**Hand-over note, visit to a group of synthesis labs**

They run stills and Schlenk lines on rotary pumps and need a better vacuum for heat-sensitive products. No bench has cooling water to spare, so they want a small air-cooled oil diffusion pump that stands under the glass line. The line's frame holds the apparatus above it. With the other enquiries, I expect 300 a year.

**What it joins**
- Apparatus: KF50 flange to ISO 2861, facing up.
- Their backing pumps: KF25 to ISO 2861. These hold 0.2 mbar on a bad day, and the pump must still work against that.
- Mains: 230 V ±10 %, 50 Hz, IEC inlet, never more than 300 W.

**What it must do**
- Pump at least 70 L/s of air and reach 5 × 10⁻⁵ mbar.
- Be pumping within 10 minutes of switching on.
- Work in rooms from 10 to 35 °C, with traces of solvent vapour.
- Use silicone oil, 50 ml at most per fill, because they change it after a dirty run.
- Let a chemist clean everything the oil fouls without tools, and not go back together wrongly.
- Look after its own cooling once switched off, as people leave.
- If the cooling air fails or the oil runs out, stop heating and stay off until someone resets it.
- Keep fingers from the boiler, live parts and moving parts.

**Limits**
- 170 mm wide, 160 mm deep, 230 mm high; 3 kg without oil.
- Glassware and hoses can put 100 N downward on either port, and 50 N sideways on the exhaust.

**Our side**
We are a small vacuum-equipment maker with sheet-metal work, machining, welding, furnace work and leak testing. Outside firms do castings, mouldings, springs, plating, painting and circuit boards, and catalogue parts are easy to get.

The designer's answer:

**What 70 L/s asks of a KF50 throat**

The flange limits the pump body to a 57 mm tube. With a 1.5 mm wall the bore is 54 mm. Air at room temperature arrives at about 11.6 L/s per cm², so the ring around the top jet settles the speed. A top skirt of 30.6 mm leaves 15.5 cm², or 180 L/s offered, and I must catch 39 % of it. If the top skirt were as wide as the lower one, 44.6 mm, the ring would be 7.3 cm² and I would need 83 %, which I don't believe in.

One jet won't compress from 5 × 10⁻⁵ mbar to 0.2 mbar. I use two umbrella jets, the lower in a narrower ring, then a small ejector blowing into the exhaust pipe. Their throats are 138, 226 and 13 mm², so the jets take 37, 60 and 3 % of the vapour. I estimate 1.25 torr in the boiler.

**Heating oil without cooking it**

A hot plate under the boiler is the simple choice. Under this body it has about 23 cm², and 200 W makes 8.7 W/cm². A 95 mm plate would bring that below 3, but the permitted 50 ml would lie only 7 mm deep on it. I put a 200 W cartridge in a tube across the boiler instead. A plain 12.7 mm tube still gives 11 W/cm². Turned ribs of 18 mm, with twenty 1 mm grooves, raise the wetted area to 72 cm² and bring the flux to 2.8 W/cm². The well is nickel-plated OFHC copper, open at both ends and brazed through both boiler walls, so the heater stays in air and needs no vacuum feedthrough. About 25 ml of oil covers the tube and 29 ml the ribs.

Condensed oil must get back in against the boiler pressure. It runs down the wall, through four 3 mm holes in the boiler's ledge, into a gutter at the floor. The pressure lifts that returning oil by 167 Pa / (900 kg/m³ × 9.81) = 19 mm, which ends about 5 mm under the exhaust pipe. That margin is thin, and it limits both the fill and the boiler pressure. It also holds only for 200 W and cold oil. At 10 % over voltage the lift grows by a fifth, or 4 mm, and the hot oil swells to about 36 ml, some 3 mm more. Together they use the margin up, so a smaller fill, wider throats or a higher exhaust pipe has to be worked out.

**Hot below, cool above**

The boiler runs up to 275 °C, the finned wall perhaps 100 °C. About 28 mm of bare tube separates them. In 304 that leaks 16 W/mK × 261 mm² × 175 K / 28 mm = 26 W. In aluminium it would leak 270 W, more than the heater gives. So the vacuum body is stainless, with butt seams fused right through so that no crevice traps gas.

A fan underneath would blow on the boiler before its air reached the fins, and the heater would have to make up the loss. I stand an 80 mm fan behind the body and draw the air path horizontally through eleven copper fins, 80 × 82 mm at 7.85 mm pitch, whose folded edges form a duct. At an estimated 40 m³/h, 200 W warms the air by 15 K. Aluminium fins would melt in the brazing furnace. The copper ones are punched with a collar, bent and nickel-plated.

Soft fins shouldn't carry port loads. Stainless saddles on the shell hold two sleeves on the lower M4 fan rods. These rods clamp the pump to the front wall, and their bushes are free to slide in the back wall. The hot boiler touches no part of the housing.

**Exhaust side**

The exhaust pipe is 12.7 × 0.9 mm tube and falls 3° toward the boiler. It ends in an upright 25.4 mm condenser with three baffle discs; gas leaves at the top and oil drains home. Discs fixed under a 9 mm outlet could only be rinsed in place. Mine sit on a loose post, and the exhaust is bored 23 mm, as wide as the condenser, so that the 22 mm discs lift out. Gas could pass small round discs straight up so wide a bore, so these are cut on alternate sides. Each cut leaves 86 mm², against 93 mm² in the pipe. The exhaust axis is 77.5 mm from the inlet's, which leaves 17.5 mm between the KF25 rim and the fins for a clamp.

**Nozzles a chemist can lift out**

The jet stack is three turned 6061 aluminium nozzles standing on each other by spigots with 0.2 mm play and lead-in cones. The largest diameter, 51.6 mm, passes the 52.2 mm inlet. The ejector rides on the lower nozzle and must face the exhaust pipe, so a 3 mm pin in the ledge fits a keyway. Turned wrongly, the stack rides on the pin, 4 to 7 mm high depending on how it leans. Its roof then stands above the clip's seat, and the clip won't go in properly. A screw would need a thread inside the vacuum, which traps gas and oil; a sprung wire clip under a step in the inlet holds the stack down and pulls out by its tang.

**Housing and faults**

The shroud is 1.2 mm DC01, laser cut, bent and powder coated, with a welded-on back wall. A second bent panel closes the left, top and bottom, held by six screws. At 300 a year this needs no tooling, and the turned parts come from bar or tube.

Two bought manual-reset switches sit in series with the heater: 300 °C on the copper well for a dry boiler, 120 °C on a copper plate at the lowest fin for a stopped fan. A small board runs the fan on for 20 minutes after switch-off. Heater, fan, fused inlet, rocker switch and fasteners are also bought.

**Order of assembly**

The inlet flange is welded on first, so fins, sleeves and saddles thread on from below. The exhaust pipe, with its condenser and copper plate, is welded from inside the open shell; then the boiler goes on and closes it. The well and its bracket go in, and one furnace pass brazes everything. The seal face is trued and the well reamed afterwards. Heater, switches, fan and guards follow; the pump drops into the shroud, the lower rods go through, and it is wired. The panel slides in from the left. The nozzles, clip and baffles go in last.

**Check against the note**

- Flanges: met, KF50 and KF25 sizes.
- 70 L/s, 5 × 10⁻⁵ mbar, 0.2 mbar backing: to be tested.
- Ten minutes: to be tested. Oil, boiler and well take about 50 kJ, four minutes at 200 W before nozzles and losses. At 10 % under voltage the heater gives 162 W and needs over five, so I must test there, in a 10 °C room.
- Size: met as drawn, 150 × 140 × 201 mm over nuts and feet, of 170 × 160 × 230 mm. Mass: met as drawn, 2.6 kg of 3 kg.
- Power: met; 242 W at 10 % over voltage, plus 2 W for the fan, of 300 W.
- Oil: met, 30 ml of 50 ml.
- 10 to 35 °C: to be tested, hottest room first.
- Solvent traces: to be tested on the bare aluminium nozzles.
- Cleaning without tools: met for the nozzles, the clip and the baffles. The baffles' post ends 2 mm under the seal face; they are pulled out by it, or slide out when the pump is tipped to empty it. Their oil loss is to be tested. The boiler and the condenser don't come apart and are only rinsed in place. Would rinsing the boiler do for the labs?
- One way back: missed. Upside down, the middle nozzle sits in the lower chimney, the top one drops into its skirt, and the clip goes in 10 mm above the roof. The same happens if the lower nozzle is upside down too, standing on the heater's ribs. A bar across each end of the lower nozzle must keep the middle one out; it would then stand at least 5 mm above the seal face. The baffles are the same either way up. The clip also goes in upside down, and an arm cranked down to a lower roof would then miss it. So the clip is bent flat. Its arm's underside would lie 8.1 mm below the seal face and the top nozzle's roof lies 7.6 mm below it, so the arm springs up by 0.5 mm and presses either way up.
- Cooling after switch-off: run-on provided; whether 20 minutes is enough is to be tested.
- Heater cut on faults: to be tested. The fin switch has least margin at 35 °C and 10 % over voltage.
- Fingers: met for the 12 mm test finger. The widest gap, 8 mm, is at the notches in the fins' edge. Slots are 4.8 mm, guard gaps 6 mm, the gap round the condenser 5.3 mm, and the copper plate closes the rest of the panel's slot. The heater's lead boot is only 1.8 mm behind the front wall, whose slots have no screen, so the lowest of them lies 7 mm above the boot. Below it there is only a 4.8 mm hole, in front of the cut-out's ceramic, to reach its reset. The screened side slots still let air in low down.
- Hot surfaces: missed. The outside of the fin duct does get hot and can be touched. A cover standing clear of the duct must keep hands off, yet leave room for both clamps. There are 13 mm between the top fin and the inlet's seal face, and 17.5 mm beside the KF25 rim. How far off the duct a cover can stand there, and how warm it then gets, has to be worked out.
- Port loads: missed for standing, as the sideways load tips the pump; strength to be tested. At worst the sideways load on the exhaust points outward and adds to the downward one. The pipe then sees 7.7 N m of bending on a 92 mm³ section, about 84 MPa, which annealed 304 bears. The shell wall around it and the M4 rods need a proof load.

I accept some weak spots, though not the first. The sideways 50 N makes 7.5 N m about the bench, while the pump's weight resists with only about 1 N m, so the line's frame must steady it. The shroud needs a bracket to clamp it there, good for 7.5 N m and released by hand, as the pump must come out from under the glass for cleaning. The note doesn't say what rods the frame has or where they pass. I must ask the labs, then work out the grip, its place and how to stiffen the 1.2 mm sheet behind it. There is no cold cap, and work that must stay free of oil needs a trap. Changing the heater means lifting the pump out of its shroud.

**Still able to tip and burn**

The model that follows has neither the bracket to the frame, nor the cover round the fin duct, nor the bars across the lower nozzle. All three hold up its release, and so does the oil's margin. Mass and size must then be checked again.

design.py (build123d, millimetres) builds the pieces and their assembly, and ends with product, the parts list, where each made piece names the folder of its shop programs. Its other words: bodies: what moves as one, the first standing still; joins: how the copies of a body hold; joints: a tree, each at 0 in the pose drawn; after: joints that move first; order: each copy with the way it comes from, and how far; show: about six seconds of the product at work; along: threaded on before the wire is fixed; yearly: how many are made in a year; spec: the ratings, loads, sizes and flows of such a product; harnesses: wires and cables with their ends, holds and runs, cut to length; fills: oil, gas, sand, potting or vacuum in a vessel, not drawn. Part 1 of 2:

FILE: design.py
"""Air-cooled oil diffusion pump, meant for 70 L/s, KF50 inlet, KF25 exhaust. The pump's axis is the z axis."""
from math import acos, degrees, radians, sqrt, tan

from build123d import *


UP = (Align.CENTER, Align.CENTER, Align.MIN)
DOWN = (Align.CENTER, Align.CENTER, Align.MAX)
TO_FRONT, TO_BACK, TO_LEFT, TO_RIGHT, FLIPPED = (90, 0, 0), (-90, 0, 0), (0, -90, 0), (0, 90, 0), (180, 0, 0)

# Fasteners
M3, M4, M6 = 3, 4, 6
M3_CORE, M3_CLEAR, M4_CORE, M4_CLEAR = 2.5, 3.2, 3.3, 4.5
WASHER_T, STAR_T, RING_TAG_T = 0.8, 0.4, 0.8
FAN_ROD_L, ROD_L, CAP_GRIP = 130, 136, 4.2
BUSH_D, BUSH_L, BUSH_HOLE, BUSH_FLOAT = 7, 4, 7.2, 1.2
STANDOFF_D, STANDOFF_L = 4.2, 10

# Fan, 80 mm standard
FAN, FAN_T, FAN_BORE, FAN_HOLES, FAN_Z = 80, 32, 76.5, 71.5, 148
FAN_FLANGE, HUB_D, SPINDLE_D = 3, 34, 8
ROD_X = FAN_HOLES / 2
UPPER_Z, LOWER_Z = FAN_Z + ROD_X, FAN_Z - ROD_X

# Ports: KF50 and KF25 to ISO 2861
KF_RIM, KF_RECESS, KF_TAPER = 3, 2.5, tan(radians(15))
INLET_D, INLET_BORE, INLET_Z, INLET_STEP = 75, 52.2, 201, 6.5
INLET_L, CLIP_SEAT_D = 11.5, 54.6
EXHAUST_D, RECESS_D = 40, 26.2
EXHAUST_X, EXHAUST_Z = -77.5, 149.5
NECK_L = 14.5

# Vacuum body
FIT = 0.1
SHELL_D, SHELL_WALL = 57, 1.5
SHELL_BORE = SHELL_D - 2 * SHELL_WALL
SHELL_Z = 78.5
SHELL_L = INLET_Z - INLET_L - SHELL_Z
FORELINE_D, FORELINE_WALL = 12.7, 0.9  # 1/2 inch tube
FORELINE_Z, FORELINE_L, FORELINE_FALL = 93.7, 40.5, 3  # it falls toward the boiler
FORELINE = Location((-SHELL_BORE / 2, 0, FORELINE_Z), (0, FORELINE_FALL - 90, 0))
CONDENSER_D, CONDENSER_WALL = 25.4, 1.2
CONDENSER_BORE = CONDENSER_D - 2 * CONDENSER_WALL
CONDENSER_Z, PLUG_RIM, PLUG_FLOOR, PLUG_FOOT_D, PLUG_TOP_D = 85.5, 2, 5, 21, 19
CONDENSER_L = EXHAUST_Z - NECK_L - CONDENSER_Z
BAFFLE_D, BAFFLE_T, BAFFLE_PITCH, BAFFLE_CUT, BAFFLE_L = 22, 1.5, 8, 5.5, 54
POST_D, SEAT_H = 7, 8
BOND_Z, BOND_THREAD, BOND_HOLE = CONDENSER_Z - PLUG_RIM, 6.5, 8
PLATE_FROM, PLATE_W, PLATE_T, PLATE_TOP, PLATE_LEG = EXHAUST_X + 8.5, 50, 1.5, 110.5, 26

# Boiler
# 25 ml of oil cover the heater tube and 29 ml its ribs, whose 72 cm2 pass 2.8 W/cm2.
WELL_Z, WELL_D, WELL_BORE, WELL_L, WELL_RISE = 55.5, 12.7, 9.55, 63, 13
RIB_D, RIB_GAP, RIB_PITCH, RIB_GAPS = 18, 1, 2, 20
PAN_T, PAN_BORE, LEDGE_H, GUTTER_H = 2, 45, 26, 2.5
FLOOR_Z = WELL_Z - WELL_RISE
PAN_H, LEDGE_Z = SHELL_Z - FLOOR_Z, FLOOR_Z + LEDGE_H
RETURN_D, RETURN_R, RETURN_ANGLES = 3, 25.3, (45, 135, 225, 315)
KEY_D, KEY_L, KEY_H = 3, 16, 8
KEYWAY_W, KEYWAY_FLOOR = 3.4, 23.5

# Fins: the rods pass through sleeves, under the top fin and between the last two
FINS, FIN_T, FIN_R, FIN_PITCH = 11, 0.8, 1, 7.85
FIN_W, FIN_FRONT, FIN_BACK = 80, -38, 44
FIN_L = FIN_BACK - FIN_FRONT
SLEEVE_D, SLEEVE_WALL, SLEEVE_L = 6, 0.8, FIN_L + 0.5
SADDLE_T, SADDLE_FROM, SADDLE_TO = 3, 20, ROD_X - SLEEVE_D / 2
NOTCH_Y, NOTCH_W, NOTCH_DEPTH = 26, 8, 3
COLLAR_D, COLLAR_H = SHELL_D + FIT + FIN_T, 1.6
FIN_TOP = UPPER_Z + SLEEVE_D / 2 + FIN_T

# Jet stack
# Throats of 138, 226 and 13 mm2 keep the boiler at 1.25 torr; the oil that this lifts, 19 mm, ends 5 mm under the foreline.
JET_GAP, JET_STEP, JET_LIP, JET_PLAY, TIP_CHAMFER = 2, 1, 0.8, 0.2, 0.5
FLARE, FLARE_H, THROAT_H, PLENUM_H, LEAD_IN_H, SPIGOT_H = 2.5, 4.5, 1, 4, 5, 3
SKIRT_H, EAVE_H = FLARE_H + THROAT_H + PLENUM_H + LEAD_IN_H + SPIGOT_H, 12
PORT_D, PORT_DROP = 6.5, 8.25
BELL_D, BELL_BORE, BELL_H, BELL_CONE = 51.6, 39, 13.5, 2.5
BELL_SEAT_D, BELL_TIP_D, BELL_SPIGOT, BELL_LEAD_IN = 48, 41.2, 3.5, 2.5
LOWER_D, LOWER_BORE, LOWER_L, LOWER_PORTS = 34, 29, 89.5, 10
MIDDLE_D, MIDDLE_BORE, MIDDLE_L, MIDDLE_PORTS, MIDDLE_CONE = 20, 15, 49, 6, 9
ROOF_D, ROOF_H, STEM_D, UPPER_L = 19, SKIRT_H + 3.9, 6, 24.5
EJECTOR_D, EJECTOR_L, EJECTOR_THROAT, EJECTOR_MOUTH, EJECTOR_HOLE, EJECTOR_SHANK = 8.5, 7, 4, 6.5, 7, 3
MIDDLE_Z = LEDGE_Z + LOWER_L - SKIRT_H
UPPER_JET_Z = MIDDLE_Z + MIDDLE_L - SKIRT_H
CLIP_WIRE, CLIP_GAP, CLIP_TANG, CLIP_RISE = 1.6, 50, 5, (14, 10)
CLIP_BEND = (STEM_D + JET_PLAY + CLIP_WIRE) / 2
CLIP_Z = INLET_Z - INLET_STEP - CLIP_WIRE / 2
CLIP_LIFT = UPPER_JET_Z + ROOF_H + CLIP_WIRE / 2 - CLIP_Z  # the roof springs the flat arm up by 0.5 mm

# Heater and its cut-outs
HEATER_D, HEAD_D, HEAD_L, BOOT_D, BOOT_L = 9.5, 12, 3, 8.5, 4
HEATER_L, STUD_L, LOCK_NUT_H = 61, 11, 7.3
CUTOUT_X, CUTOUT_DROP, CUTOUT_W, CUTOUT_H, CUTOUT_T, RESET_RISE = -11.5, 2.5, 10, 24, 6, 4
BRACKET_T, BRACKET_H, EAR_X, EAR_T = 2, 19, -21, 1.5
THERMOSTAT_X, THERMOSTAT_Y, THERMOSTAT_D, THERMOSTAT_H = -FIN_W / 2 - PLATE_T, 16.5, 16, 10

WIRE, RINGS = 1.5, (15.5, 30.5, 45.5, 60.5, 75.5)
APEX_R, CRANK, CRANK_FROM, CRANK_TO = 5.5, 1.7, 38.5, 41.8
WIRE_BEND, EYE_R, EYE_ARC = 2.25, 3.3, 280
GUARD_OFF, FAN_BACK = WIRE / 2 + CRANK, FIN_FRONT + SLEEVE_L + WASHER_T + FAN_T
WELD_SINK = 0.03

# Shroud and panel
SHEET, BEND_R = 1.2, 1.5
LEFT, RIGHT, BOTTOM, TOP = -103.5, 46.5, 3, 117.5
FRONT, BACK = FIN_FRONT - WASHER_T - WIRE - SHEET, FAN_BACK + WIRE + BUSH_FLOAT + SHEET
MID_Y = (FRONT + BACK) / 2
RELIEF_R = 39.5
SEAM_X, BUSH_HOLE_Z = 28.5, LOWER_Z + (BUSH_HOLE - BUSH_D) / 2
SLOTS, SLOT_L, SIDE_SLOT_L, SLOT_H, SLOT_PITCH, SLOTS_Z = 5, 48, 44, 4.8, 12.7, 69.3
PANEL_GAP, PANEL_HOLE = 0.5, 5
PANEL_W = BACK - FRONT - 2 * (SHEET + PANEL_GAP)
LID_END, BASE_END, LID_SLOT_W = -FIN_W / 2 - 1, RIGHT - SHEET - BEND_R, 36
TAB_T, TENON_W, TAB_HOLE = 5, 10, 8
TAB_W, TAB_L, TAB_LEAD_IN, TAB_PLAY = 14, 14, 1.5, 0.3
TAB_LEFT, TAB_RIGHT, MORTISE = -72.5, 19.5, (TENON_W + 0.3, TAB_T + 0.4)
TAB_HIGH, TAB_LOW = TOP - SHEET - TAB_PLAY - TAB_T, BOTTOM + SHEET
TABS = [(TAB_LEFT, TAB_HIGH), (TAB_LEFT, TAB_LOW), (TAB_RIGHT, TAB_LOW)]
SCREW_YS = (FRONT + TAB_HOLE, BACK - TAB_HOLE)
FOOT_D, FOOT_IN = 8, 13.5
FEET = [(x, y) for x in (LEFT + FOOT_IN, RIGHT - FOOT_IN) for y in (FRONT + FOOT_IN, BACK - FOOT_IN)]
SCREEN_W, SCREEN_H, SCREEN_T = 60, 70, 0.5
MESH_HOLE, MESH_PITCH, MESH_COUNT = (3, 1), (3.7, 1.7), (12, 3)

# Electrics on the back wall
BOARD_W, BOARD_H, BOARD_T, BOARD_X, BOARD_Z = 78, 56, 1.6, -59, 76
BOARD_HOLES = [(x, y) for x in (4 - BOARD_W / 2, BOARD_W / 2 - 4) for y in (4 - BOARD_H / 2, BOARD_H / 2 - 4)]
STANDOFFS = [(BOARD_X + x, BOARD_Z + y) for x, y in BOARD_HOLES]
BOARD_Y = BACK - STANDOFF_L
SWITCH_X, SWITCH_Z, SWITCH_HOLE, SWITCH_DEPTH = -88, 24, (19.2, 12.9), 11
SOCKET_X, SOCKET_Z, SOCKET_HOLE, SOCKET_DEPTH = -26, 27, (27.5, 31.5), 18
SWITCH_PITCH, POLE_PITCH, POLE_RISE, EARTH_RISE = 7, 14, 3, 7
SOCKET_TABS_Y = BACK - SOCKET_DEPTH - 1
EARTH_X, BOND_X, EARTH_Z = 18, -49, 18  # the wall is masked bare under the ring tags
EARTH_TAB_Y, EARTH_TAB_Z, EARTH_TAB_L = -10, 45, 10  # on the panel, masked bare
MOUNT_X, MOUNT_Z, MOUNT_H = -50, 22, 5


def kf_back(outside, d):
    """Height of a KF flange's tapered back at diameter d, from its seal face."""
    return -KF_RIM - (outside - d) / 2 * KF_TAPER


def lathe_part(half_section):
    """A solid of revolution about z from its (radius, height) corners."""
    with BuildPart() as part:
        with BuildSketch(Plane.XZ):
            with BuildLine():
                Polyline(half_section, close=True)
            make_face()
        revolve(axis=Axis.Z)
    return part.part


def tube(outside, bore, length):
    with BuildPart() as part:
        Cylinder(outside / 2, length, align=UP)
        Hole(bore / 2)
    return part.part


def wire_form(path, d):
    with BuildPart() as part:
        with BuildSketch(Plane(path @ 0, z_dir=path % 0)):
            Circle(d / 2)
        sweep(path=path)
    return part.part


def channel(plane, width, leg, t, r, length):
    """Sheet bent to a U: its back lies on the plane's x axis, its legs rise along y."""
    with BuildPart() as part:
        with BuildSketch(plane) as section:
            Rectangle(width, leg, align=(Align.CENTER, Align.MIN))
            with Locations((0, t)):
                Rectangle(width - 2 * t, leg, align=(Align.CENTER, Align.MIN), mode=Mode.SUBTRACT)
            fillet(section.vertices().group_by(Axis.Y)[1], r)
            fillet(section.vertices().group_by(Axis.Y)[0], r + t)
        extrude(amount=length)
    return part.part


# Vacuum body
def foreline_section(*origin):
    """The plane across the foreline's middle, for a piece that stands at this origin."""
    return Plane(Pos(-Vector(origin)) * FORELINE).offset(FORELINE_L / 2)


def make_shell():
    with BuildPart() as part:
        add(tube(SHELL_D, SHELL_BORE, SHELL_L))
        with BuildSketch(foreline_section(0, 0, SHELL_Z)):
            Circle((FORELINE_D + FIT) / 2)
        extrude(amount=-SHELL_D / 2, mode=Mode.SUBTRACT)
    return part.part


INLET_OUTSIDE = [(SHELL_D / 2, -INLET_L), (SHELL_D / 2, kf_back(INLET_D, SHELL_D)), (INLET_D / 2, -KF_RIM), (INLET_D / 2, 0)]


def make_inlet_flange():
    """Its neck takes the butt weld clear of the clamp and of the clip's seat."""
    with BuildPart() as part:
        add(lathe_part([(0, -INLET_L), *INLET_OUTSIDE, (0, 0)]))
        Hole(INLET_BORE / 2)  # takes the lip of the KF50 centring ring
        with Locations((0, 0, -INLET_STEP)):
            Cylinder(CLIP_SEAT_D / 2, INLET_L, align=DOWN, mode=Mode.SUBTRACT)
    return part.part


def make_pan():
    """The lower nozzle shuts the boiler on the ledge; oil comes back down the wall into a gutter at the floor."""
    with BuildPart() as part:
        with Locations((0, 0, -PAN_T)):
            Cylinder(SHELL_D / 2, PAN_T + PAN_H, align=UP)
        with Locations((0, 0, PAN_H)):
            CounterBoreHole(PAN_BORE / 2, SHELL_BORE / 2, PAN_H - LEDGE_H, PAN_H)
        Cylinder(SHELL_BORE / 2, GUTTER_H, align=UP, mode=Mode.SUBTRACT)
        with Locations([Rot(0, 0, angle) * Pos(RETURN_R, 0) for angle in RETURN_ANGLES]):
            Cylinder(RETURN_D / 2, LEDGE_H, align=UP, mode=Mode.SUBTRACT)
        with Locations((RETURN_R, 0)):  # the key pin's seat, vented into the gutter
            Cylinder(KEY_D / 2, LEDGE_H, align=UP, mode=Mode.SUBTRACT)
        with BuildSketch(Plane.XZ), Locations((0, WELL_RISE)):
            Circle((RIB_D + FIT) / 2)
        extrude(amount=SHELL_D, both=True, mode=Mode.SUBTRACT)
    return part.part


def make_heater_well():
    """Its narrow grooves also wick oil over the tube when the level is low."""
    with BuildPart() as part:
        with Locations((0, 0, BRACKET_T)):
            Cylinder(RIB_D / 2, WELL_L - BRACKET_T, align=UP)
        with Locations([(0, 0, WELL_L / 2 + (i - (RIB_GAPS - 1) / 2) * RIB_PITCH) for i in range(RIB_GAPS)]):
            Cylinder(RIB_D, RIB_GAP, mode=Mode.SUBTRACT)
        Cylinder(WELL_D / 2, WELL_L, align=UP)
        Hole(WELL_BORE / 2)  # takes a 3/8 inch cartridge, bedded in copper anti-seize
    return part.part


def make_cutout_bracket():
    """Brazed against the well's shoulder, it keeps the cut-out at the well's temperature."""
    with BuildPart() as part:
        with BuildSketch():
            with Locations((EAR_X / 2, 0)):
                SlotCenterToCenter(-EAR_X, BRACKET_H)
            Circle((WELL_D + FIT) / 2, mode=Mode.SUBTRACT)
            with Locations((EAR_X, -CUTOUT_DROP)):
                Circle(M3_CLEAR / 2, mode=Mode.SUBTRACT)
        extrude(amount=BRACKET_T)
    return part.part


def make_foreline():
    return tube(FORELINE_D, FORELINE_D - 2 * FORELINE_WALL, FORELINE_L)


def make_condenser():
    with BuildPart() as part:
        add(tube(CONDENSER_D, CONDENSER_BORE, CONDENSER_L))
        with BuildSketch(foreline_section(EXHAUST_X, 0, CONDENSER_Z)):
            Circle((FORELINE_D + FIT) / 2)
        extrude(amount=CONDENSER_D, mode=Mode.SUBTRACT)
    return part.part


def make_baffle_plug():
    """The condenser's floor, raised to drain into the foreline, with a seat for the baffles that also closes the blind thread."""
    with BuildPart() as part:
        Cylinder(CONDENSER_D / 2, PLUG_RIM, align=DOWN)
        Cone(PLUG_FOOT_D / 2, PLUG_TOP_D / 2, PLUG_FLOOR, align=UP)
        Cylinder(POST_D / 2, SEAT_H, align=UP)
        with Locations((0, 0, -PLUG_RIM)):  # blind thread for the earth bond
            Cylinder(M3_CORE / 2, BOND_HOLE, align=UP, mode=Mode.SUBTRACT)
            Cylinder(M3 / 2, BOND_THREAD, align=UP, mode=Mode.SUBTRACT)
    return part.part


def make_baffles():
    """A loose stack that catches oil vapour, the same either way up. Its discs are cut on alternate sides to let the gas by."""
    cut = BAFFLE_CUT + BAFFLE_D / 2
    with BuildPart() as part:
        Cylinder(POST_D / 2, BAFFLE_L)
        with Locations((0, 0, -BAFFLE_PITCH), (0, 0, 0), (0, 0, BAFFLE_PITCH)):
            Cylinder(BAFFLE_D / 2, BAFFLE_T)
        with Locations((cut, 0, -BAFFLE_PITCH), (-cut, 0, 0), (cut, 0, BAFFLE_PITCH)):
            Box(BAFFLE_D, BAFFLE_D, 2 * BAFFLE_T, mode=Mode.SUBTRACT)
    return part.part


def make_finger_plate():
    """Leads the foreline's heat into the lowest fin, carries the thermostat,
    and keeps fingers that come through the panel's slot from the boiler and the mains."""
    fin_side, under, foot = -FIN_W / 2, PLATE_TOP - PLATE_T, PLATE_TOP - PLATE_LEG
    with BuildPart() as part:
        with BuildSketch(Plane.XZ) as section:
            Polygon((PLATE_FROM, PLATE_TOP), (PLATE_FROM, under), (THERMOSTAT_X, under), (THERMOSTAT_X, foot), (fin_side, foot),
                    (fin_side, PLATE_TOP), align=None)
            fillet(section.vertices().sort_by_distance((fin_side, PLATE_TOP))[1], BEND_R)
            fillet(section.vertices().sort_by_distance((fin_side, PLATE_TOP))[0], BEND_R + PLATE_T)
        extrude(amount=PLATE_W / 2, both=True)
        fillet(part.edges().filter_by(Axis.Z).group_by(Axis.X)[0] + part.edges().filter_by(Axis.X).group_by(Axis.Z)[0], 3)
        with Locations((EXHAUST_X, 0, PLATE_TOP)):
            Hole(CONDENSER_D / 2 + 1, PLATE_T)
        with BuildSketch(Plane.YZ.offset(fin_side)):
            with Locations((0, FORELINE_Z + (FIN_W + PLATE_T - SHELL_BORE) / 2 * tan(radians(FORELINE_FALL)))):
                Circle(FORELINE_D / 2 + FIT)
            with Locations((THERMOSTAT_Y, FORELINE_Z)):
                Circle(M4_CLEAR / 2)
        extrude(amount=-PLATE_T, mode=Mode.SUBTRACT)
    return part.part


def make_exhaust_flange():
    """As wide inside as the condenser, so that the baffles lift out."""
    neck = CONDENSER_D / 2
    with BuildPart() as part:
        add(lathe_part([(0, 0), (EXHAUST_D / 2, 0), (EXHAUST_D / 2, -KF_RIM), (neck, kf_back(EXHAUST_D, CONDENSER_D)),
                        (neck, -NECK_L), (0, -NECK_L)]))
        Hole(CONDENSER_BORE / 2)
        Cylinder(RECESS_D / 2, KF_RECESS, align=DOWN, mode=Mode.SUBTRACT)  # takes the lip of the KF25 centring ring
    return part.part


def make_fin():
    with BuildPart() as part:
        add(channel(Plane((0, FIN_FRONT, 0), (1, 0, 0), (0, 1, 0)), FIN_W, FIN_PITCH, FIN_T, FIN_R, FIN_L))
        with Locations((-FIN_W / 2, NOTCH_Y), (FIN_W / 2, NOTCH_Y)):
            Box(2 * NOTCH_DEPTH, NOTCH_W, FIN_PITCH, align=DOWN, mode=Mode.SUBTRACT)
        Cylinder(COLLAR_D / 2, FIN_T + COLLAR_H, align=DOWN)  # the land of the braze
        Hole((SHELL_D + FIT) / 2)
    return part.part


def make_saddle():
    """Joins the shell to a sleeve, so that loads on the ports go round the soft fins."""
    with BuildPart() as part:
        with BuildSketch():
            with Locations((SADDLE_FROM, FIN_FRONT)):
                Rectangle(SADDLE_TO - SADDLE_FROM, FIN_L, align=Align.MIN)
            Circle((SHELL_D + FIT) / 2, mode=Mode.SUBTRACT)
        extrude(amount=SADDLE_T)
    return part.part


def make_sleeve():
    return tube(SLEEVE_D, SLEEVE_D - 2 * SLEEVE_WALL, SLEEVE_L)


# Jet stack: vapour leaves each chimney by its ports, fills the plenum and blows down through the gap
def skirt_bore(chimney):
    """Flare, throat, lead-in cone and socket of a skirt, from its lip up."""
    throat, socket, mouth = chimney / 2 + JET_GAP, chimney / 2 - JET_STEP, SKIRT_H - SPIGOT_H
    return [(throat + FLARE, 0), (throat, FLARE_H), (throat, mouth - LEAD_IN_H), (socket, mouth), (socket, SKIRT_H)]


def chimney_top(chimney, top):
    """Shoulder and spigot of a chimney, from below."""
    spigot, shoulder = (chimney - JET_PLAY) / 2 - JET_STEP, top - SKIRT_H + FLARE_H + THROAT_H
    return [(chimney / 2, shoulder), (spigot, shoulder), (spigot, top - 2 * TIP_CHAMFER), (spigot - TIP_CHAMFER, top)]


MIDDLE_SKIRT, UPPER_SKIRT = (chimney / 2 + JET_GAP + FLARE + JET_LIP for chimney in (LOWER_D, MIDDLE_D))
BELL_OUTSIDE = [(BELL_TIP_D / 2, -BELL_SPIGOT), ((PAN_BORE - JET_PLAY) / 2, BELL_LEAD_IN - BELL_SPIGOT), ((PAN_BORE - JET_PLAY) / 2, 0),
                (BELL_SEAT_D / 2, 0), (BELL_D / 2, BELL_LEAD_IN)]
LOWER_OUTSIDE = [(BELL_D / 2, BELL_H), (LOWER_D / 2, BELL_H + BELL_CONE), *chimney_top(LOWER_D, LOWER_L)]
LOWER_INSIDE = [(BELL_BORE / 2, -BELL_SPIGOT), (BELL_BORE / 2, BELL_H - 1), (LOWER_BORE / 2, BELL_H + BELL_CONE), (LOWER_BORE / 2, LOWER_L)]
MIDDLE_OUTSIDE = [(MIDDLE_SKIRT, 0), (MIDDLE_SKIRT, EAVE_H), (MIDDLE_D / 2, SKIRT_H + MIDDLE_CONE), *chimney_top(MIDDLE_D, MIDDLE_L)]
MIDDLE_INSIDE = [*skirt_bore(LOWER_D), (LOWER_BORE / 2, SKIRT_H), (MIDDLE_BORE / 2, SKIRT_H + MIDDLE_CONE), (MIDDLE_BORE / 2, MIDDLE_L)]
UPPER_OUTSIDE = [(UPPER_SKIRT, 0), (UPPER_SKIRT, EAVE_H), (ROOF_D / 2, ROOF_H), (STEM_D / 2, ROOF_H),
                 (STEM_D / 2, UPPER_L - 2 * TIP_CHAMFER), (STEM_D / 2 - TIP_CHAMFER, UPPER_L)]
UPPER_INSIDE = [*skirt_bore(MIDDLE_D), (0, SKIRT_H), (0, UPPER_L)]


def ported_nozzle(outside, inside, ports):
    with BuildPart() as part:
        add(lathe_part(outside + inside[::-1]))
        radius, top = outside[-1]
        with Locations((0, 0, top - PORT_DROP)), PolarLocations(radius, ports):
            Cylinder(PORT_D / 2, 6, rotation=(0, 90, 0), mode=Mode.SUBTRACT)
    return part.part


def make_lower_nozzle():
    with BuildPart() as part:
        add(ported_nozzle(BELL_OUTSIDE + LOWER_OUTSIDE, LOWER_INSIDE, LOWER_PORTS))
        with BuildSketch(Plane.YZ.offset(KEYWAY_FLOOR)):  # it seats only with the ejector facing the foreline
            SlotCenterToCenter(2 * KEY_H, KEYWAY_W, rotation=90)
        extrude(amount=KEY_D, mode=Mode.SUBTRACT)
        with BuildSketch(Plane.YZ), Locations((0, FORELINE_Z - LEDGE_Z)):
            Circle(EJECTOR_HOLE / 2)
        extrude(amount=-BELL_D, mode=Mode.SUBTRACT)
    return part.part


def make_ejector():
    """A flared nozzle that ends just short of the foreline, which is its diffuser."""
    with BuildPart() as part:
        Cylinder(EJECTOR_D / 2, EJECTOR_L, align=UP)
        Cylinder((EJECTOR_HOLE - FIT) / 2, EJECTOR_SHANK, align=DOWN)
        Hole(EJECTOR_THROAT / 2)
        Cone(EJECTOR_THROAT / 2, EJECTOR_MOUTH / 2, EJECTOR_L, align=UP, mode=Mode.SUBTRACT)
    return part.part


def make_middle_nozzle():
    return ported_nozzle(MIDDLE_OUTSIDE, MIDDLE_INSIDE, MIDDLE_PORTS)


def make_upper_nozzle():
    return lathe_part(UPPER_OUTSIDE + UPPER_INSIDE[::-1])


def clip_path():
    """A ring that springs out under the inlet's step, with a tang to pull it in by.
    Its arm ends in an eye round the upper nozzle's stem, which centres the stack and presses it down.
    It is bent flat, to press either way up, and drawn as it sits, with the arm sprung up by the roof."""
    ring = (CLIP_SEAT_D - CLIP_WIRE) / 2
    with BuildLine() as path:
        hoop = CenterArc((0, 0), ring, CLIP_GAP, 360 - CLIP_GAP)
        hook = JernArc(hoop @ 0, -(hoop % 0), CLIP_BEND, -90)
        Line(hook @ 1, hook @ 1 + hook % 1 * CLIP_TANG)
        root = JernArc(hoop @ 1, hoop % 1, CLIP_BEND, 90)
        arm = FilletPolyline(root @ 1, (CLIP_RISE[0], CLIP_BEND, 0), (CLIP_RISE[1], CLIP_BEND, CLIP_LIFT), (0, CLIP_BEND, CLIP_LIFT),
                             radius=CLIP_BEND)
        ThreePointArc(arm @ 1, (-CLIP_BEND, 0, CLIP_LIFT), (CLIP_BEND, 0, CLIP_LIFT))
    return path.wire()


def make_clip():
    return wire_form(clip_path(), CLIP_WIRE)


# Guard
def make_guard_ring(d):
    with BuildPart() as part:
        Torus(d / 2, WIRE / 2)
    return part.part


def guard_strut_path():
    """A V on the fan's diagonals, cranked back outside the rings, with an eye at each end."""
    diagonal, crank = Vector(1, 1).normalized(), Vector(0, 0, -CRANK)
    neck = ROD_X * sqrt(2) - sqrt((WIRE_BEND + EYE_R) ** 2 - WIRE_BEND ** 2)
    with BuildLine() as path:
        leg = FilletPolyline(diagonal * APEX_R, diagonal * CRANK_FROM, diagonal * CRANK_TO + crank, diagonal * neck + crank,
                             radius=WIRE_BEND)
        with BuildLine(mode=Mode.PRIVATE) as eye:
            swing = JernArc(diagonal * neck, diagonal, WIRE_BEND, degrees(acos(WIRE_BEND / (WIRE_BEND + EYE_R))))
            JernArc(swing @ 1, swing % 1, EYE_R, -EYE_ARC)
        add(eye.wire().moved(Location(crank)))
        mirror(about=Plane.YZ)
        CenterArc((0, APEX_R * sqrt(2)), APEX_R, 225, 90)
    return path.wire()


def make_guard_strut():
    return wire_form(guard_strut_path(), WIRE)


# Housing
def wall_cuts():
    """Air relief and mortises, the same in the front and the back wall."""
    with BuildSketch() as cuts:
        with Locations((0, FAN_Z)):
            Circle(RELIEF_R)
        with Locations([(x, z + TAB_T / 2) for x, z in TABS]):
            Rectangle(*MORTISE)
    return cuts.sketch


def make_shroud():
    with BuildPart() as part:
        add(channel(Plane((RIGHT, MID_Y, BOTTOM), (0, 1, 0), (0, 0, 1)), BACK - FRONT, RIGHT - LEFT, SHEET, BEND_R, TOP - BOTTOM))
        with BuildSketch(Plane.XZ):
            with Locations((LEFT, BOTTOM)):
                Rectangle(SEAM_X - LEFT, TOP - BOTTOM, align=Align.MIN)
            with Locations((ROD_X, BUSH_HOLE_Z)):
                Circle(BUSH_HOLE / 2)
        extrude(amount=-BACK, mode=Mode.SUBTRACT)
        fillet(part.edges().filter_by(Axis.Y).group_by(Axis.X)[0], BEND_R + SHEET)
        with BuildSketch(Plane.XZ):
            add(wall_cuts())
            with Locations((-ROD_X, LOWER_Z), (ROD_X, LOWER_Z)):
                Circle(M4_CLEAR / 2)
            with Locations((0, SLOTS_Z + SLOT_PITCH)), GridLocations(0, SLOT_PITCH, 1, SLOTS - 2):  # none before the heater's leads
                Rectangle(SLOT_L, SLOT_H)
            with Locations((CUTOUT_X, WELL_Z - CUTOUT_DROP + RESET_RISE)):  # reaches the cut-out's reset
                Circle(SLOT_H / 2)
        extrude(amount=-FRONT, mode=Mode.SUBTRACT)
        with BuildSketch(Plane.YZ), Locations((MID_Y, SLOTS_Z)), GridLocations(0, SLOT_PITCH, 1, SLOTS):
            Rectangle(SIDE_SLOT_L, SLOT_H)
        extrude(amount=RIGHT, mode=Mode.SUBTRACT)
    return part.part


def make_back_wall():
    # Butt-welded to the shroud and ground flush, as the brake can't close so deep a U
    with BuildPart() as part:
        with BuildSketch() as outline:
            with Locations((LEFT, BOTTOM)):
                Rectangle(SEAM_X - LEFT, TOP - BOTTOM, align=Align.MIN)
            fillet(outline.vertices().group_by(Axis.X)[0], BEND_R + SHEET)
            add(wall_cuts(), mode=Mode.SUBTRACT)
            with Locations((-ROD_X, BUSH_HOLE_Z)):
                Circle(BUSH_HOLE / 2, mode=Mode.SUBTRACT)
            with Locations((SWITCH_X, SWITCH_Z)):
                Rectangle(*SWITCH_HOLE, mode=Mode.SUBTRACT)
            with Locations((SOCKET_X, SOCKET_Z)):  # IEC 60320 C14 with fuse drawer
                Rectangle(*SOCKET_HOLE, mode=Mode.SUBTRACT)
            with Locations((EARTH_X, EARTH_Z), (BOND_X, EARTH_Z)):
                Circle(M4 / 2, mode=Mode.SUBTRACT)
            with Locations(STANDOFFS):
                Circle(STANDOFF_D / 2, mode=Mode.SUBTRACT)
        extrude(amount=SHEET)
    return part.part


def make_panel():
    with BuildPart() as part:
        add(channel(Plane((LEFT, MID_Y - PANEL_W / 2, (TOP + BOTTOM) / 2), (0, 0, 1), (0, 1, 0)),
                    TOP - BOTTOM, BASE_END - LEFT, SHEET, BEND_R, PANEL_W))
        with BuildSketch(Plane.XY.offset(TOP)):
            with Locations((LID_END, MID_Y)):
                Rectangle(RIGHT - LID_END, PANEL_W, align=(Align.MIN, Align.CENTER))
            with Locations((EXHAUST_X / 2, 0)):  # open to the right, so that the panel slides off the condenser
                SlotCenterToCenter(-EXHAUST_X, LID_SLOT_W)
            with Locations([(TAB_LEFT, y) for y in SCREW_YS]):
                Circle(PANEL_HOLE / 2)
        extrude(amount=-SHEET, mode=Mode.SUBTRACT)
        with BuildSketch(Plane.XY.offset(BOTTOM)), Locations([(x, y) for x in (TAB_LEFT, TAB_RIGHT) for y in SCREW_YS]):
            Circle(PANEL_HOLE / 2)
        extrude(amount=SHEET, mode=Mode.SUBTRACT)
    return part.part


def make_screw_tab():
    """Its tenon lies flush in the shroud's wall; the panel rides onto it over the bevels."""
    with BuildPart() as part:
        with BuildSketch() as outline:
            Rectangle(TENON_W, TAB_L, align=(Align.CENTER, Align.MIN))
            with Locations((0, SHEET)):
                Rectangle(TAB_W, TAB_L - SHEET, align=(Align.CENTER, Align.MIN))
            fillet(outline.vertices().group_by(Axis.Y)[-1], 3)
            with Locations((0, TAB_HOLE)):
                Circle(M4 / 2, mode=Mode.SUBTRACT)
        extrude(amount=TAB_T)
        with BuildSketch(Plane.XZ), GridLocations(TAB_W, 0, 2, 1):
            RegularPolygon(TAB_LEAD_IN, 4)
        extrude(amount=-TAB_L, mode=Mode.SUBTRACT)
    return part.part


def make_screen():
    with BuildPart() as part:
        with BuildSketch():
            Rectangle(SCREEN_W, SCREEN_H)
            with GridLocations(0, SLOT_PITCH, 1, SLOTS), GridLocations(*MESH_PITCH, *MESH_COUNT):
                Rectangle(*MESH_HOLE, mode=Mode.SUBTRACT)
        extrude(amount=SCREEN_T)
    return part.part


def make_board():
    with BuildPart() as part:
        Box(BOARD_W, BOARD_H, BOARD_T, align=UP)
        with Locations(BOARD_HOLES):
            Hole(M3_CLEAR / 2)
    return part.part


def make_fan_frame():
    with BuildPart() as part:
        with BuildSketch(Plane.XY, Plane.XY.offset(FAN_T - FAN_FLANGE)):
            RectangleRounded(FAN, FAN, 1.5)
        extrude(amount=FAN_FLANGE)
        with BuildSketch():
            Circle(FAN / 2 - 0.3)
            with GridLocations(FAN_HOLES, FAN_HOLES, 2, 2):
                Circle(3.5)
        extrude(amount=FAN_T)
        Hole(FAN_BORE / 2)
        with GridLocations(FAN_HOLES, FAN_HOLES, 2, 2):
            Hole(M4_CLEAR / 2)
        with BuildSketch():  # motor plate and spokes
            Circle(HUB_D / 2)
            with PolarLocations(0, 2, 45, 180):
                Rectangle(FAN, 3)
        extrude(amount=FAN_FLANGE)
        Cylinder(SPINDLE_D / 2, FAN_T - 6, align=UP)
    return part.part


def make_fan_rotor():
    hub_l = FAN_T - 7
    with BuildPart() as part:
        with Locations((0, 0, hub_l / 2)), PolarLocations(25, 7):
            Box(23, 26, 1.2, rotation=(50, 0, 0))
        Cylinder(HUB_D / 2, hub_l, align=UP)
        Cylinder((SPINDLE_D + FIT) / 2, hub_l - 3, align=UP, mode=Mode.SUBTRACT)
    return part.part


def make_heater():
    with BuildPart() as part:
        Cylinder(HEAD_D / 2, HEAD_L, align=UP)
        Cylinder(HEATER_D / 2, HEATER_L, align=DOWN)
        Cylinder(M6 / 2, HEATER_L + STUD_L, align=DOWN)
    return part.part


def make_lead_boot():
    with BuildPart() as part:
        Cylinder(BOOT_D / 2, BOOT_L, align=UP)
        fillet(part.edges().sort_by(Axis.Z)[-1], 1)
    return part.part


def make_cutout():
    with BuildPart() as part:
        Box(CUTOUT_W, CUTOUT_H, CUTOUT_T, align=UP)
        fillet(part.edges().filter_by(Axis.Z), 2)
        with BuildSketch(), Locations((EAR_X - CUTOUT_X, 0)):
            RectangleRounded(10, 8, 0.5)
            Circle(M3_CLEAR / 2, mode=Mode.SUBTRACT)
        extrude(amount=EAR_T)
        with Locations((0, RESET_RISE)):  # reset button, behind its hole in the front wall
            Cylinder(1.5, CUTOUT_T + 1, align=UP)
    return part.part


def make_thermostat():
    with BuildPart() as part:
        Cylinder(THERMOSTAT_D / 2, THERMOSTAT_H, align=UP)
        Cylinder(2, THERMOSTAT_H + 2.5, align=UP)  # reset button
        Cylinder(M4 / 2, 6, align=DOWN)
    return part.part


def make_earth_tab():
    with BuildPart() as part:
        Box(8, 10, 0.8, align=(Align.CENTER, Align.MIN, Align.MIN))
        Box(6.3, 0.8, EARTH_TAB_L, align=UP)
    return part.part


def make_switch():
    with BuildPart() as part:
        Box(21, 15, 2, align=UP)
        Box(19, 12.7, SWITCH_DEPTH, align=DOWN)
        with GridLocations(SWITCH_PITCH, 0, 2, 1):
            Box(0.8, 4.8, 17.1, align=DOWN)
        with BuildSketch(Plane.XZ):
            Polygon((-8.3, 2), (8.3, 2), (8.3, 5.1), (-8.3, 3), align=None)
        extrude(amount=5, both=True)
    return part.part


def make_mains_inlet():
    with BuildPart() as part:
        Box(30.5, 34.5, 2.5, align=UP)
        Box(SOCKET_HOLE[0] - 0.2, SOCKET_HOLE[1] - 0.2, SOCKET_DEPTH, align=DOWN)
        with BuildSketch(Plane.XY.offset(2.5)) as mouth, Locations((0, 5)):
            Rectangle(24.5, 16.5)
            chamfer(mouth.vertices().group_by(Axis.Y)[-1], 5)
        extrude(amount=-17, mode=Mode.SUBTRACT)
        with Locations((-POLE_PITCH / 2, POLE_RISE), (POLE_PITCH / 2, POLE_RISE), (0, EARTH_RISE)):
            Box(2, 4, SOCKET_DEPTH, align=DOWN)
            Box(0.8, 4, SOCKET_DEPTH + 7, align=DOWN)
        with Locations((0, -10)):  # fuse drawer
            Box(24, 8, 3.5, align=UP)
        with BuildSketch(Plane.XZ), Locations((0, -SHEET - 2.05)):  # snap barbs
            Trapezoid(SOCKET_HOLE[0] + 1, 4, 80, rotation=180)
        extrude(amount=4, both=True)
    return part.part


def make_tie_mount():
    with BuildPart() as part:
        Box(19, 19, 1.5, align=UP)
        Box(9, 6, MOUNT_H, align=UP)
        with Locations((0, 0, 1.5)):
            Box(4.5, 6, 2, align=UP, mode=Mode.SUBTRACT)
    return part.part


def make_screw(d, length, head_d, head_h, key):
    with BuildPart() as part:
        with BuildSketch(Plane.XZ):
            with BuildLine():
                edge = Polyline((0.4 * d, head_h), (0, head_h), (0, -length), (d / 2, -length), (d / 2, 0), (head_d / 2, 0), (head_d / 2, 0.4))
                RadiusArc(edge @ 1, edge @ 0, -head_d / 2)
            make_face()
        revolve(axis=Axis.Z)
        with BuildSketch(Plane.XY.offset(head_h)):
            RegularPolygon(key / 2, 6, major_radius=False)
        extrude(amount=-0.6 * head_h, mode=Mode.SUBTRACT)
    return part.part


def make_nut(d, flats, height):
    with BuildPart() as part:
        Cylinder(flats / sqrt(3) + 0.05, height, align=UP)
        chamfer(part.edges().filter_by(GeomType.CIRCLE), 0.07 * flats)
        with BuildSketch():
            RegularPolygon(flats / 2, 6, major_radius=False)
        extrude(amount=height, mode=Mode.INTERSECT)
        Hole(d / 2)
    return part.part


def make_lock_nut():
    with BuildPart() as part:
        add(make_nut(M6, 10, LOCK_NUT_H))
        add(tube(14.2, M6, 1.5))
    return part.part


def make_cap_nut():
    with BuildPart() as part:
        Cylinder(3.3, 8, align=UP)
        fillet(part.edges().sort_by(Axis.Z)[-1], 3.1)
        add(make_nut(M4, 7, 3.2))
        Cylinder(M4 / 2, 4.8, align=UP, mode=Mode.SUBTRACT)
    return part.part


def make_rod(length, align):
    with BuildPart() as part:
        Cylinder(M4 / 2, length, align=align)
    return part.part


def make_key_pin():
    with BuildPart() as part:
        Cylinder(KEY_D / 2, KEY_L, align=UP)
        chamfer(part.edges().filter_by(GeomType.CIRCLE), 0.3)
    return part.part


def make_foot():
    with BuildPart() as part:
        Cylinder(FOOT_D / 2, BOTTOM, align=DOWN)
        fillet(part.edges().sort_by(Axis.Z)[0], 1)
    return part.part

if __name__ == "__main__":
    fin, tab, strut, foot, cap_nut = make_fin(), make_screw_tab(), make_guard_strut(), make_foot(), make_cap_nut()
    washer, standoff, rod = tube(9, 4.3, WASHER_T), tube(STANDOFF_D, M3, STANDOFF_L), make_rod(ROD_L, DOWN)
    fan_rod, screw, small_screw = make_rod(FAN_ROD_L, DOWN), make_screw(M4, 8, 7.6, 2.2, 2.5), make_screw(M3, 6, 5.7, 1.65, 2)
    star, nyloc, rings = tube(6, M3_CLEAR, STAR_T), make_nut(M4, 7, 5), [make_guard_ring(d) for d in RINGS]
    sides, well_front = (-ROD_X, ROD_X), -WELL_L / 2
    walls, bevels_up = ((FRONT, 0), (BACK, 180)), Location((0, 0, TAB_T), (0, 180, 0))
    guards = [Location((0, FIN_FRONT - WASHER_T - GUARD_OFF, FAN_Z), TO_FRONT), Location((0, FAN_BACK + GUARD_OFF, FAN_Z), TO_BACK)]
    ring_places = [guard * Pos(0, 0, WELD_SINK - WIRE) for guard in guards]
    clamped = [(FRONT + SHEET, FAN_BACK + WIRE, UPPER_Z), (FRONT - WASHER_T, FAN_BACK + WIRE + BUSH_L, LOWER_Z)]  # between each rod's nuts
    assembly = Compound(children=[
        Location((0, 0, SHELL_Z)) * make_shell(),  # Shell-1
        Location((0, 0, INLET_Z)) * make_inlet_flange(),  # Inlet flange-1
        Location((0, 0, FLOOR_Z)) * make_pan(),  # Evaporator pan-1
        Location((RETURN_R, 0, LEDGE_Z + KEY_H - KEY_L)) * make_key_pin(),  # Key pin-1
        Location((0, well_front, WELL_Z), TO_BACK) * make_heater_well(),  # Heater well-1
        Location((0, well_front + BRACKET_T, WELL_Z), TO_FRONT) * make_cutout_bracket(),  # Cut-out bracket-1
        Location(FORELINE) * make_foreline(),  # Foreline-1
        Location((EXHAUST_X, 0, CONDENSER_Z)) * make_condenser(),  # Condenser-1
        Location((EXHAUST_X, 0, CONDENSER_Z)) * make_baffle_plug(),  # Baffle plug-1
        Location((EXHAUST_X, 0, EXHAUST_Z)) * make_exhaust_flange(),  # Exhaust flange-1
        Location() * make_finger_plate(),  # Finger plate-1
        *[Location((0, 0, FIN_TOP - i * FIN_PITCH)) * fin for i in range(FINS)],  # Fin
        Location((0, 0, LOWER_Z + SADDLE_T / 2), (0, 180, 0)) * make_saddle(),  # Saddle-1
        Location((0, 0, LOWER_Z - SADDLE_T / 2)) * make_saddle(),  # Saddle-2
        *[Location((x, FIN_FRONT, z), TO_BACK) * make_sleeve() for z in (LOWER_Z, UPPER_Z) for x in sides],  # Sleeve
        Location((0, 0, LEDGE_Z)) * make_lower_nozzle(),  # Lower nozzle-1
        Location((-LOWER_D / 2, 0, FORELINE_Z), TO_LEFT) * make_ejector(),  # Ejector-1
        Location((0, 0, MIDDLE_Z)) * make_middle_nozzle(),  # Middle nozzle-1
        Location((0, 0, UPPER_JET_Z)) * make_upper_nozzle(),  # Upper nozzle-1
        Location((0, 0, CLIP_Z)) * make_clip(),  # Clip-1
        Location((EXHAUST_X, 0, CONDENSER_Z + SEAT_H + BAFFLE_L / 2)) * make_baffles(),  # Baffles-1
        Location((0, well_front, WELL_Z), TO_FRONT) * make_heater(),  # Heater-1
        Location((0, well_front - HEAD_L, WELL_Z), TO_FRONT) * make_lead_boot(),  # Lead boot-1
        Location((0, -well_front, WELL_Z), TO_BACK) * make_lock_nut(),  # Lock nut-1
        Location((CUTOUT_X, well_front, WELL_Z - CUTOUT_DROP), TO_FRONT) * make_cutout(),  # Thermal cut-out-1
        Location((EAR_X, well_front - EAR_T, WELL_Z - CUTOUT_DROP), TO_FRONT) * make_screw(M3, 8, 5.7, 1.65, 2),  # Cut-out screw-1
        Location((EAR_X, well_front + BRACKET_T, WELL_Z - CUTOUT_DROP), TO_BACK) * star,  # Serrated washer-1
        Location((EAR_X, well_front + BRACKET_T + STAR_T, WELL_Z - CUTOUT_DROP), TO_BACK) * make_nut(M3, 5.5, 2.4),  # Cut-out nut-1
        Location((THERMOSTAT_X, THERMOSTAT_Y, FORELINE_Z), TO_LEFT) * make_thermostat(),  # Fin thermostat-1
        Location((-FIN_W / 2, THERMOSTAT_Y, FORELINE_Z), TO_RIGHT) * make_nut(M4, 7, 3.2),  # Thermostat nut-1
        Location((EXHAUST_X, 0, BOND_Z - RING_TAG_T), FLIPPED) * star,  # Serrated washer-2
        Location((EXHAUST_X, 0, BOND_Z - RING_TAG_T - STAR_T), FLIPPED) * small_screw,  # Bond screw-1
        Location((0, FAN_BACK, FAN_Z), TO_FRONT) * make_fan_frame(),  # Fan-1
        Location((0, FAN_BACK - FAN_FLANGE - 1, FAN_Z), TO_FRONT) * make_fan_rotor(),  # Fan rotor-1
        *[place * rings[0] for place in ring_places],  # Guard ring A
        *[place * rings[1] for place in ring_places],  # Guard ring B
        *[place * rings[2] for place in ring_places],  # Guard ring C
        *[place * rings[3] for place in ring_places],  # Guard ring D
        *[place * rings[4] for place in ring_places],  # Guard ring E
        *[guard * Rot(0, 0, turn) * strut for guard in guards for turn in (0, 180)],  # Guard strut
        *[Location((x, y, z), TO_FRONT) * washer for z in (LOWER_Z, UPPER_Z) for x in sides for y in (FIN_FRONT, FAN_BACK - FAN_T)],  # Washer
        *[Location((x, FRONT, LOWER_Z), TO_FRONT) * washer for x in sides],  # Washer
        *[Location((x, FAN_BACK + WIRE, LOWER_Z), TO_BACK) * tube(BUSH_D, 4.3, BUSH_L) for x in sides],  # Bush
        *[Location((x, FRONT + SHEET - CAP_GRIP, UPPER_Z), TO_FRONT) * fan_rod for x in sides],  # Fan rod
        *[Location((x, FRONT - WASHER_T - CAP_GRIP, LOWER_Z), TO_FRONT) * rod for x in sides],  # Tie rod
        *[Location((x, y, z), TO_FRONT) * cap_nut for y, _, z in clamped for x in sides],  # Cap nut
        *[Location((x, y, z), (-90, 0, 30)) * nyloc for _, y, z in clamped for x in sides],  # Fan nut
        Location() * make_shroud(),  # Shroud-1
        Location((0, BACK, 0), TO_FRONT) * make_back_wall(),  # Back wall-1
        Location() * make_panel(),  # Panel-1
        *[Location((x, y, z), (0, 0, turn)) * (bevels_up if z == TAB_HIGH else Location()) * tab for y, turn in walls for x, z in TABS],  # Screw tab
        Location((RIGHT - SHEET - SCREEN_T, MID_Y, SLOTS_Z), (90, 90, 0)) * make_screen(),  # Screen-1
        *[Location((TAB_LEFT, y, TOP)) * screw for y in SCREW_YS],  # Panel screw
        *[Location((x, y, BOTTOM), FLIPPED) * screw for x in (TAB_LEFT, TAB_RIGHT) for y in SCREW_YS],  # Panel screw
        *[Location((x, y, BOTTOM)) * foot for x, y in FEET],  # Foot
        Location((BOARD_X, BOARD_Y, BOARD_Z), TO_FRONT) * make_board(),  # Timer board-1
        *[Location((x, BACK, z), TO_FRONT) * standoff for x, z in STANDOFFS],  # Standoff
        *[Location((x, BOARD_Y - BOARD_T, z), TO_FRONT) * small_screw for x, z in STANDOFFS],  # Board screw
        Location((SWITCH_X, BACK, SWITCH_Z), TO_BACK) * make_switch(),  # Switch-1
        Location((SOCKET_X, BACK, SOCKET_Z), (-90, 0, 180)) * make_mains_inlet(),  # Mains inlet-1
        *[Location((x, BACK, EARTH_Z), TO_FRONT) * make_rod(10, UP) for x in (EARTH_X, BOND_X)],  # Earth stud
        *[Location((x, BACK - SHEET - RING_TAG_T, EARTH_Z), TO_FRONT) * nyloc for x in (EARTH_X, BOND_X)],  # Earth nut
        Location((LEFT + SHEET, EARTH_TAB_Y, EARTH_TAB_Z), TO_RIGHT) * make_earth_tab(),  # Earth tab-1
        Location((MOUNT_X, FRONT + SHEET, MOUNT_Z), TO_BACK) * make_tie_mount(),  # Tie mount-1
    ])


def copies(name, first, last):
    return [f"{name}-{n}" for n in range(first, last + 1)]


def put(names, way, travel):
    return {"put": [names] if isinstance(names, str) else names, "from": way, "travel": travel}


def made(folder, material, finish, **more):
    return {"folder": folder, "material": material, "finish": finish, **more}


STAINLESS, ALUMINIUM, STEEL = "stainless steel 304", "aluminium 6061-T6", "mild steel S235"
POLISHED, PALE = "polished stainless steel", "#e2e5ea paint"
FAN_UNIT = "axial fan 80 x 80 x 32, 12 V 2 W, die-cast aluminium frame"
HEATER_UNIT = f"cartridge heater {HEATER_D} x {HEATER_L}, 230 V 200 W, M6 stud, right-angle leads"
ABOVE, BELOW, AHEAD, BEHIND, ASIDE = [0, 0, 1], [0, 0, -1], [0, -1, 0], [0, 1, 0], [-1, 0, 0]
GUARDS = {name: (copies("Guard strut", 2 * n - 1, 2 * n), [f"Guard ring {size}-{n}" for size in "ABCDE"])
          for n, name in enumerate(("front guard", "back guard"), 1)}
VACUUM_WALLS = ["Shell-1", "Inlet flange-1", "Evaporator pan-1", "Heater well-1", "Foreline-1", "Condenser-1", "Baffle plug-1", "Exhaust flange-1"]
UP_FORELINE = [round(c, 4) for c in FORELINE.z_axis.direction]
DOWN_FORELINE = [-c for c in UP_FORELINE]
NOZZLES = ["Lower nozzle-1", "Middle nozzle-1", "Upper nozzle-1"]

product = {
    "name": "Air-cooled oil diffusion pump",
    "yearly": 300,
    "pieces": {
        "Shell": made("shell", STAINLESS, POLISHED),
        "Inlet flange": made("inlet_flange", STAINLESS, POLISHED),
        "Evaporator pan": made("pan", STAINLESS, "stainless steel"),
        "Heater well": made("heater_well", "copper OFHC", "nickel"),
        "Cut-out bracket": made("cutout_bracket", "copper", "nickel"),
        "Foreline": made("foreline", STAINLESS, POLISHED),
        "Condenser": made("condenser", STAINLESS, POLISHED),
        "Baffle plug": made("baffle_plug", STAINLESS, "stainless steel"),
        "Baffles": made("baffles", STAINLESS, "stainless steel"),
        "Exhaust flange": made("exhaust_flange", STAINLESS, POLISHED),
        "Finger plate": made("finger_plate", "copper", "nickel"),
        "Fin": made("fin", "copper", "nickel"),
        "Saddle": made("saddle", STAINLESS, "stainless steel"),
        "Sleeve": made("sleeve", STAINLESS, "stainless steel"),
        "Lower nozzle": made("lower_nozzle", ALUMINIUM, "aluminium"),
        "Middle nozzle": made("middle_nozzle", ALUMINIUM, "aluminium"),
        "Upper nozzle": made("upper_nozzle", ALUMINIUM, "aluminium"),
        "Ejector": made("ejector", ALUMINIUM, "aluminium"),
        "Clip": made("clip", "stainless spring steel 301", "stainless steel", flexible=True),
        **{f"Guard ring {size}": made(f"guard_ring_{size.lower()}", STEEL, "chrome") for size in "ABCDE"},
        "Guard strut": made("guard_strut", STEEL, "chrome"),
        "Shroud": made("shroud", "steel DC01", PALE),
        "Back wall": made("back_wall", "steel DC01", PALE),
        "Panel": made("panel", "steel DC01", PALE),
        "Screw tab": made("screw_tab", STEEL, PALE),
        "Screen": made("screen", STAINLESS, "blackened steel"),
        "Timer board": made("board", "FR4", "green"),
        "Heater": {"bought": HEATER_UNIT, "material": STAINLESS, "finish": "stainless steel", "grams": 35,
                   "threads": [{"male": True, "d": M6, "pitch": 1, "from": [0, 0, -HEATER_L], "to": [0, 0, -HEATER_L - STUD_L]}]},
        "Lead boot": {"bought": HEATER_UNIT, "material": "silicone", "finish": "red rubber", "grams": 1},
        "Thermal cut-out": {"bought": "ceramic thermal cut-out 300 C, manual reset, 250 V 10 A, with leads", "material": "ceramic steatite",
                            "finish": "white ceramic", "grams": 6},
        "Fin thermostat": {"bought": "disc thermostat 120 C, manual reset, 250 V 10 A, M4 stud, with leads", "material": "bakelite",
                           "finish": "black plastic", "grams": 8,
                           "threads": [{"male": True, "d": M4, "pitch": 0.7, "from": [0, 0, 0], "to": [0, 0, -6]}]},
        "Fan": {"bought": FAN_UNIT, "material": "aluminium A380", "finish": "black paint", "grams": 120},
        "Fan rotor": {"bought": FAN_UNIT, "material": "PBT-GF30 V0", "finish": "black plastic", "grams": 50},
        "Switch": {"bought": "SWITCH rocker", "finish": "black plastic"},
        "Mains inlet": {"bought": "snap-in IEC C14 inlet 250 V with fuse T2A", "material": "PA6 V0", "finish": "black plastic", "grams": 16},
        "Tie mount": {"bought": "self-adhesive cable tie mount 19 x 19", "material": "PA6", "finish": "white plastic", "grams": 1},
        "Fan rod": {"bought": f"ROD M4x{FAN_ROD_L}", "finish": "stainless steel"},
        "Tie rod": {"bought": f"ROD M4x{ROD_L}", "finish": "stainless steel"},
        "Cap nut": {"bought": "DIN1587 M4", "finish": POLISHED},
        "Washer": {"bought": "ISO7089 M4", "finish": "stainless steel"},
        "Lock nut": {"bought": "all-metal flange lock nut M6, DIN 6927", "material": STAINLESS, "finish": "stainless steel", "grams": 3,
                     "threads": [{"male": False, "d": M6, "pitch": 1, "from": [0, 0, 0], "to": [0, 0, LOCK_NUT_H]}]},
        "Serrated washer": {"bought": "serrated lock washer M3, DIN 6798", "material": STAINLESS, "finish": "stainless steel"},
        "Cut-out nut": {"bought": "ISO4032 M3", "finish": "stainless steel"},
        "Thermostat nut": {"bought": "ISO4032 M4", "finish": "stainless steel"},
        "Key pin": {"bought": f"ISO2338 {KEY_D}x{KEY_L}", "material": STAINLESS, "finish": "stainless steel"},
        "Bush": {"bought": f"round spacer for M4, {BUSH_D} x {BUSH_L}", "material": STAINLESS, "finish": "stainless steel", "grams": 1},
        "Earth tab": {"bought": "angled weld tab 6.3 x 0.8, DIN 46244", "material": STAINLESS, "finish": "stainless steel", "grams": 1},
        "Fan nut": {"bought": "ISO10511 M4", "finish": "stainless steel"},
        "Bond screw": {"bought": "ISO7380 M3x6", "finish": "stainless steel"},
        "Cut-out screw": {"bought": "ISO7380 M3x8", "finish": "stainless steel"},
        "Panel screw": {"bought": "ISO7380 M4x8", "finish": "blackened steel"},
        "Board screw": {"bought": "ISO7380 M3x6"},
        "Standoff": {"bought": f"STANDOFF M3x{STANDOFF_L}"},
        "Earth stud": {"bought": "STUD M4x10"},
        "Earth nut": {"bought": "ISO10511 M4"},
        "Foot": {"bought": f"FOOT {FOOT_D}x{BOTTOM}", "finish": "black rubber"},
    },
    "bodies": {"frame": ["Shroud-1"], "rotor": ["Fan rotor-1"]},
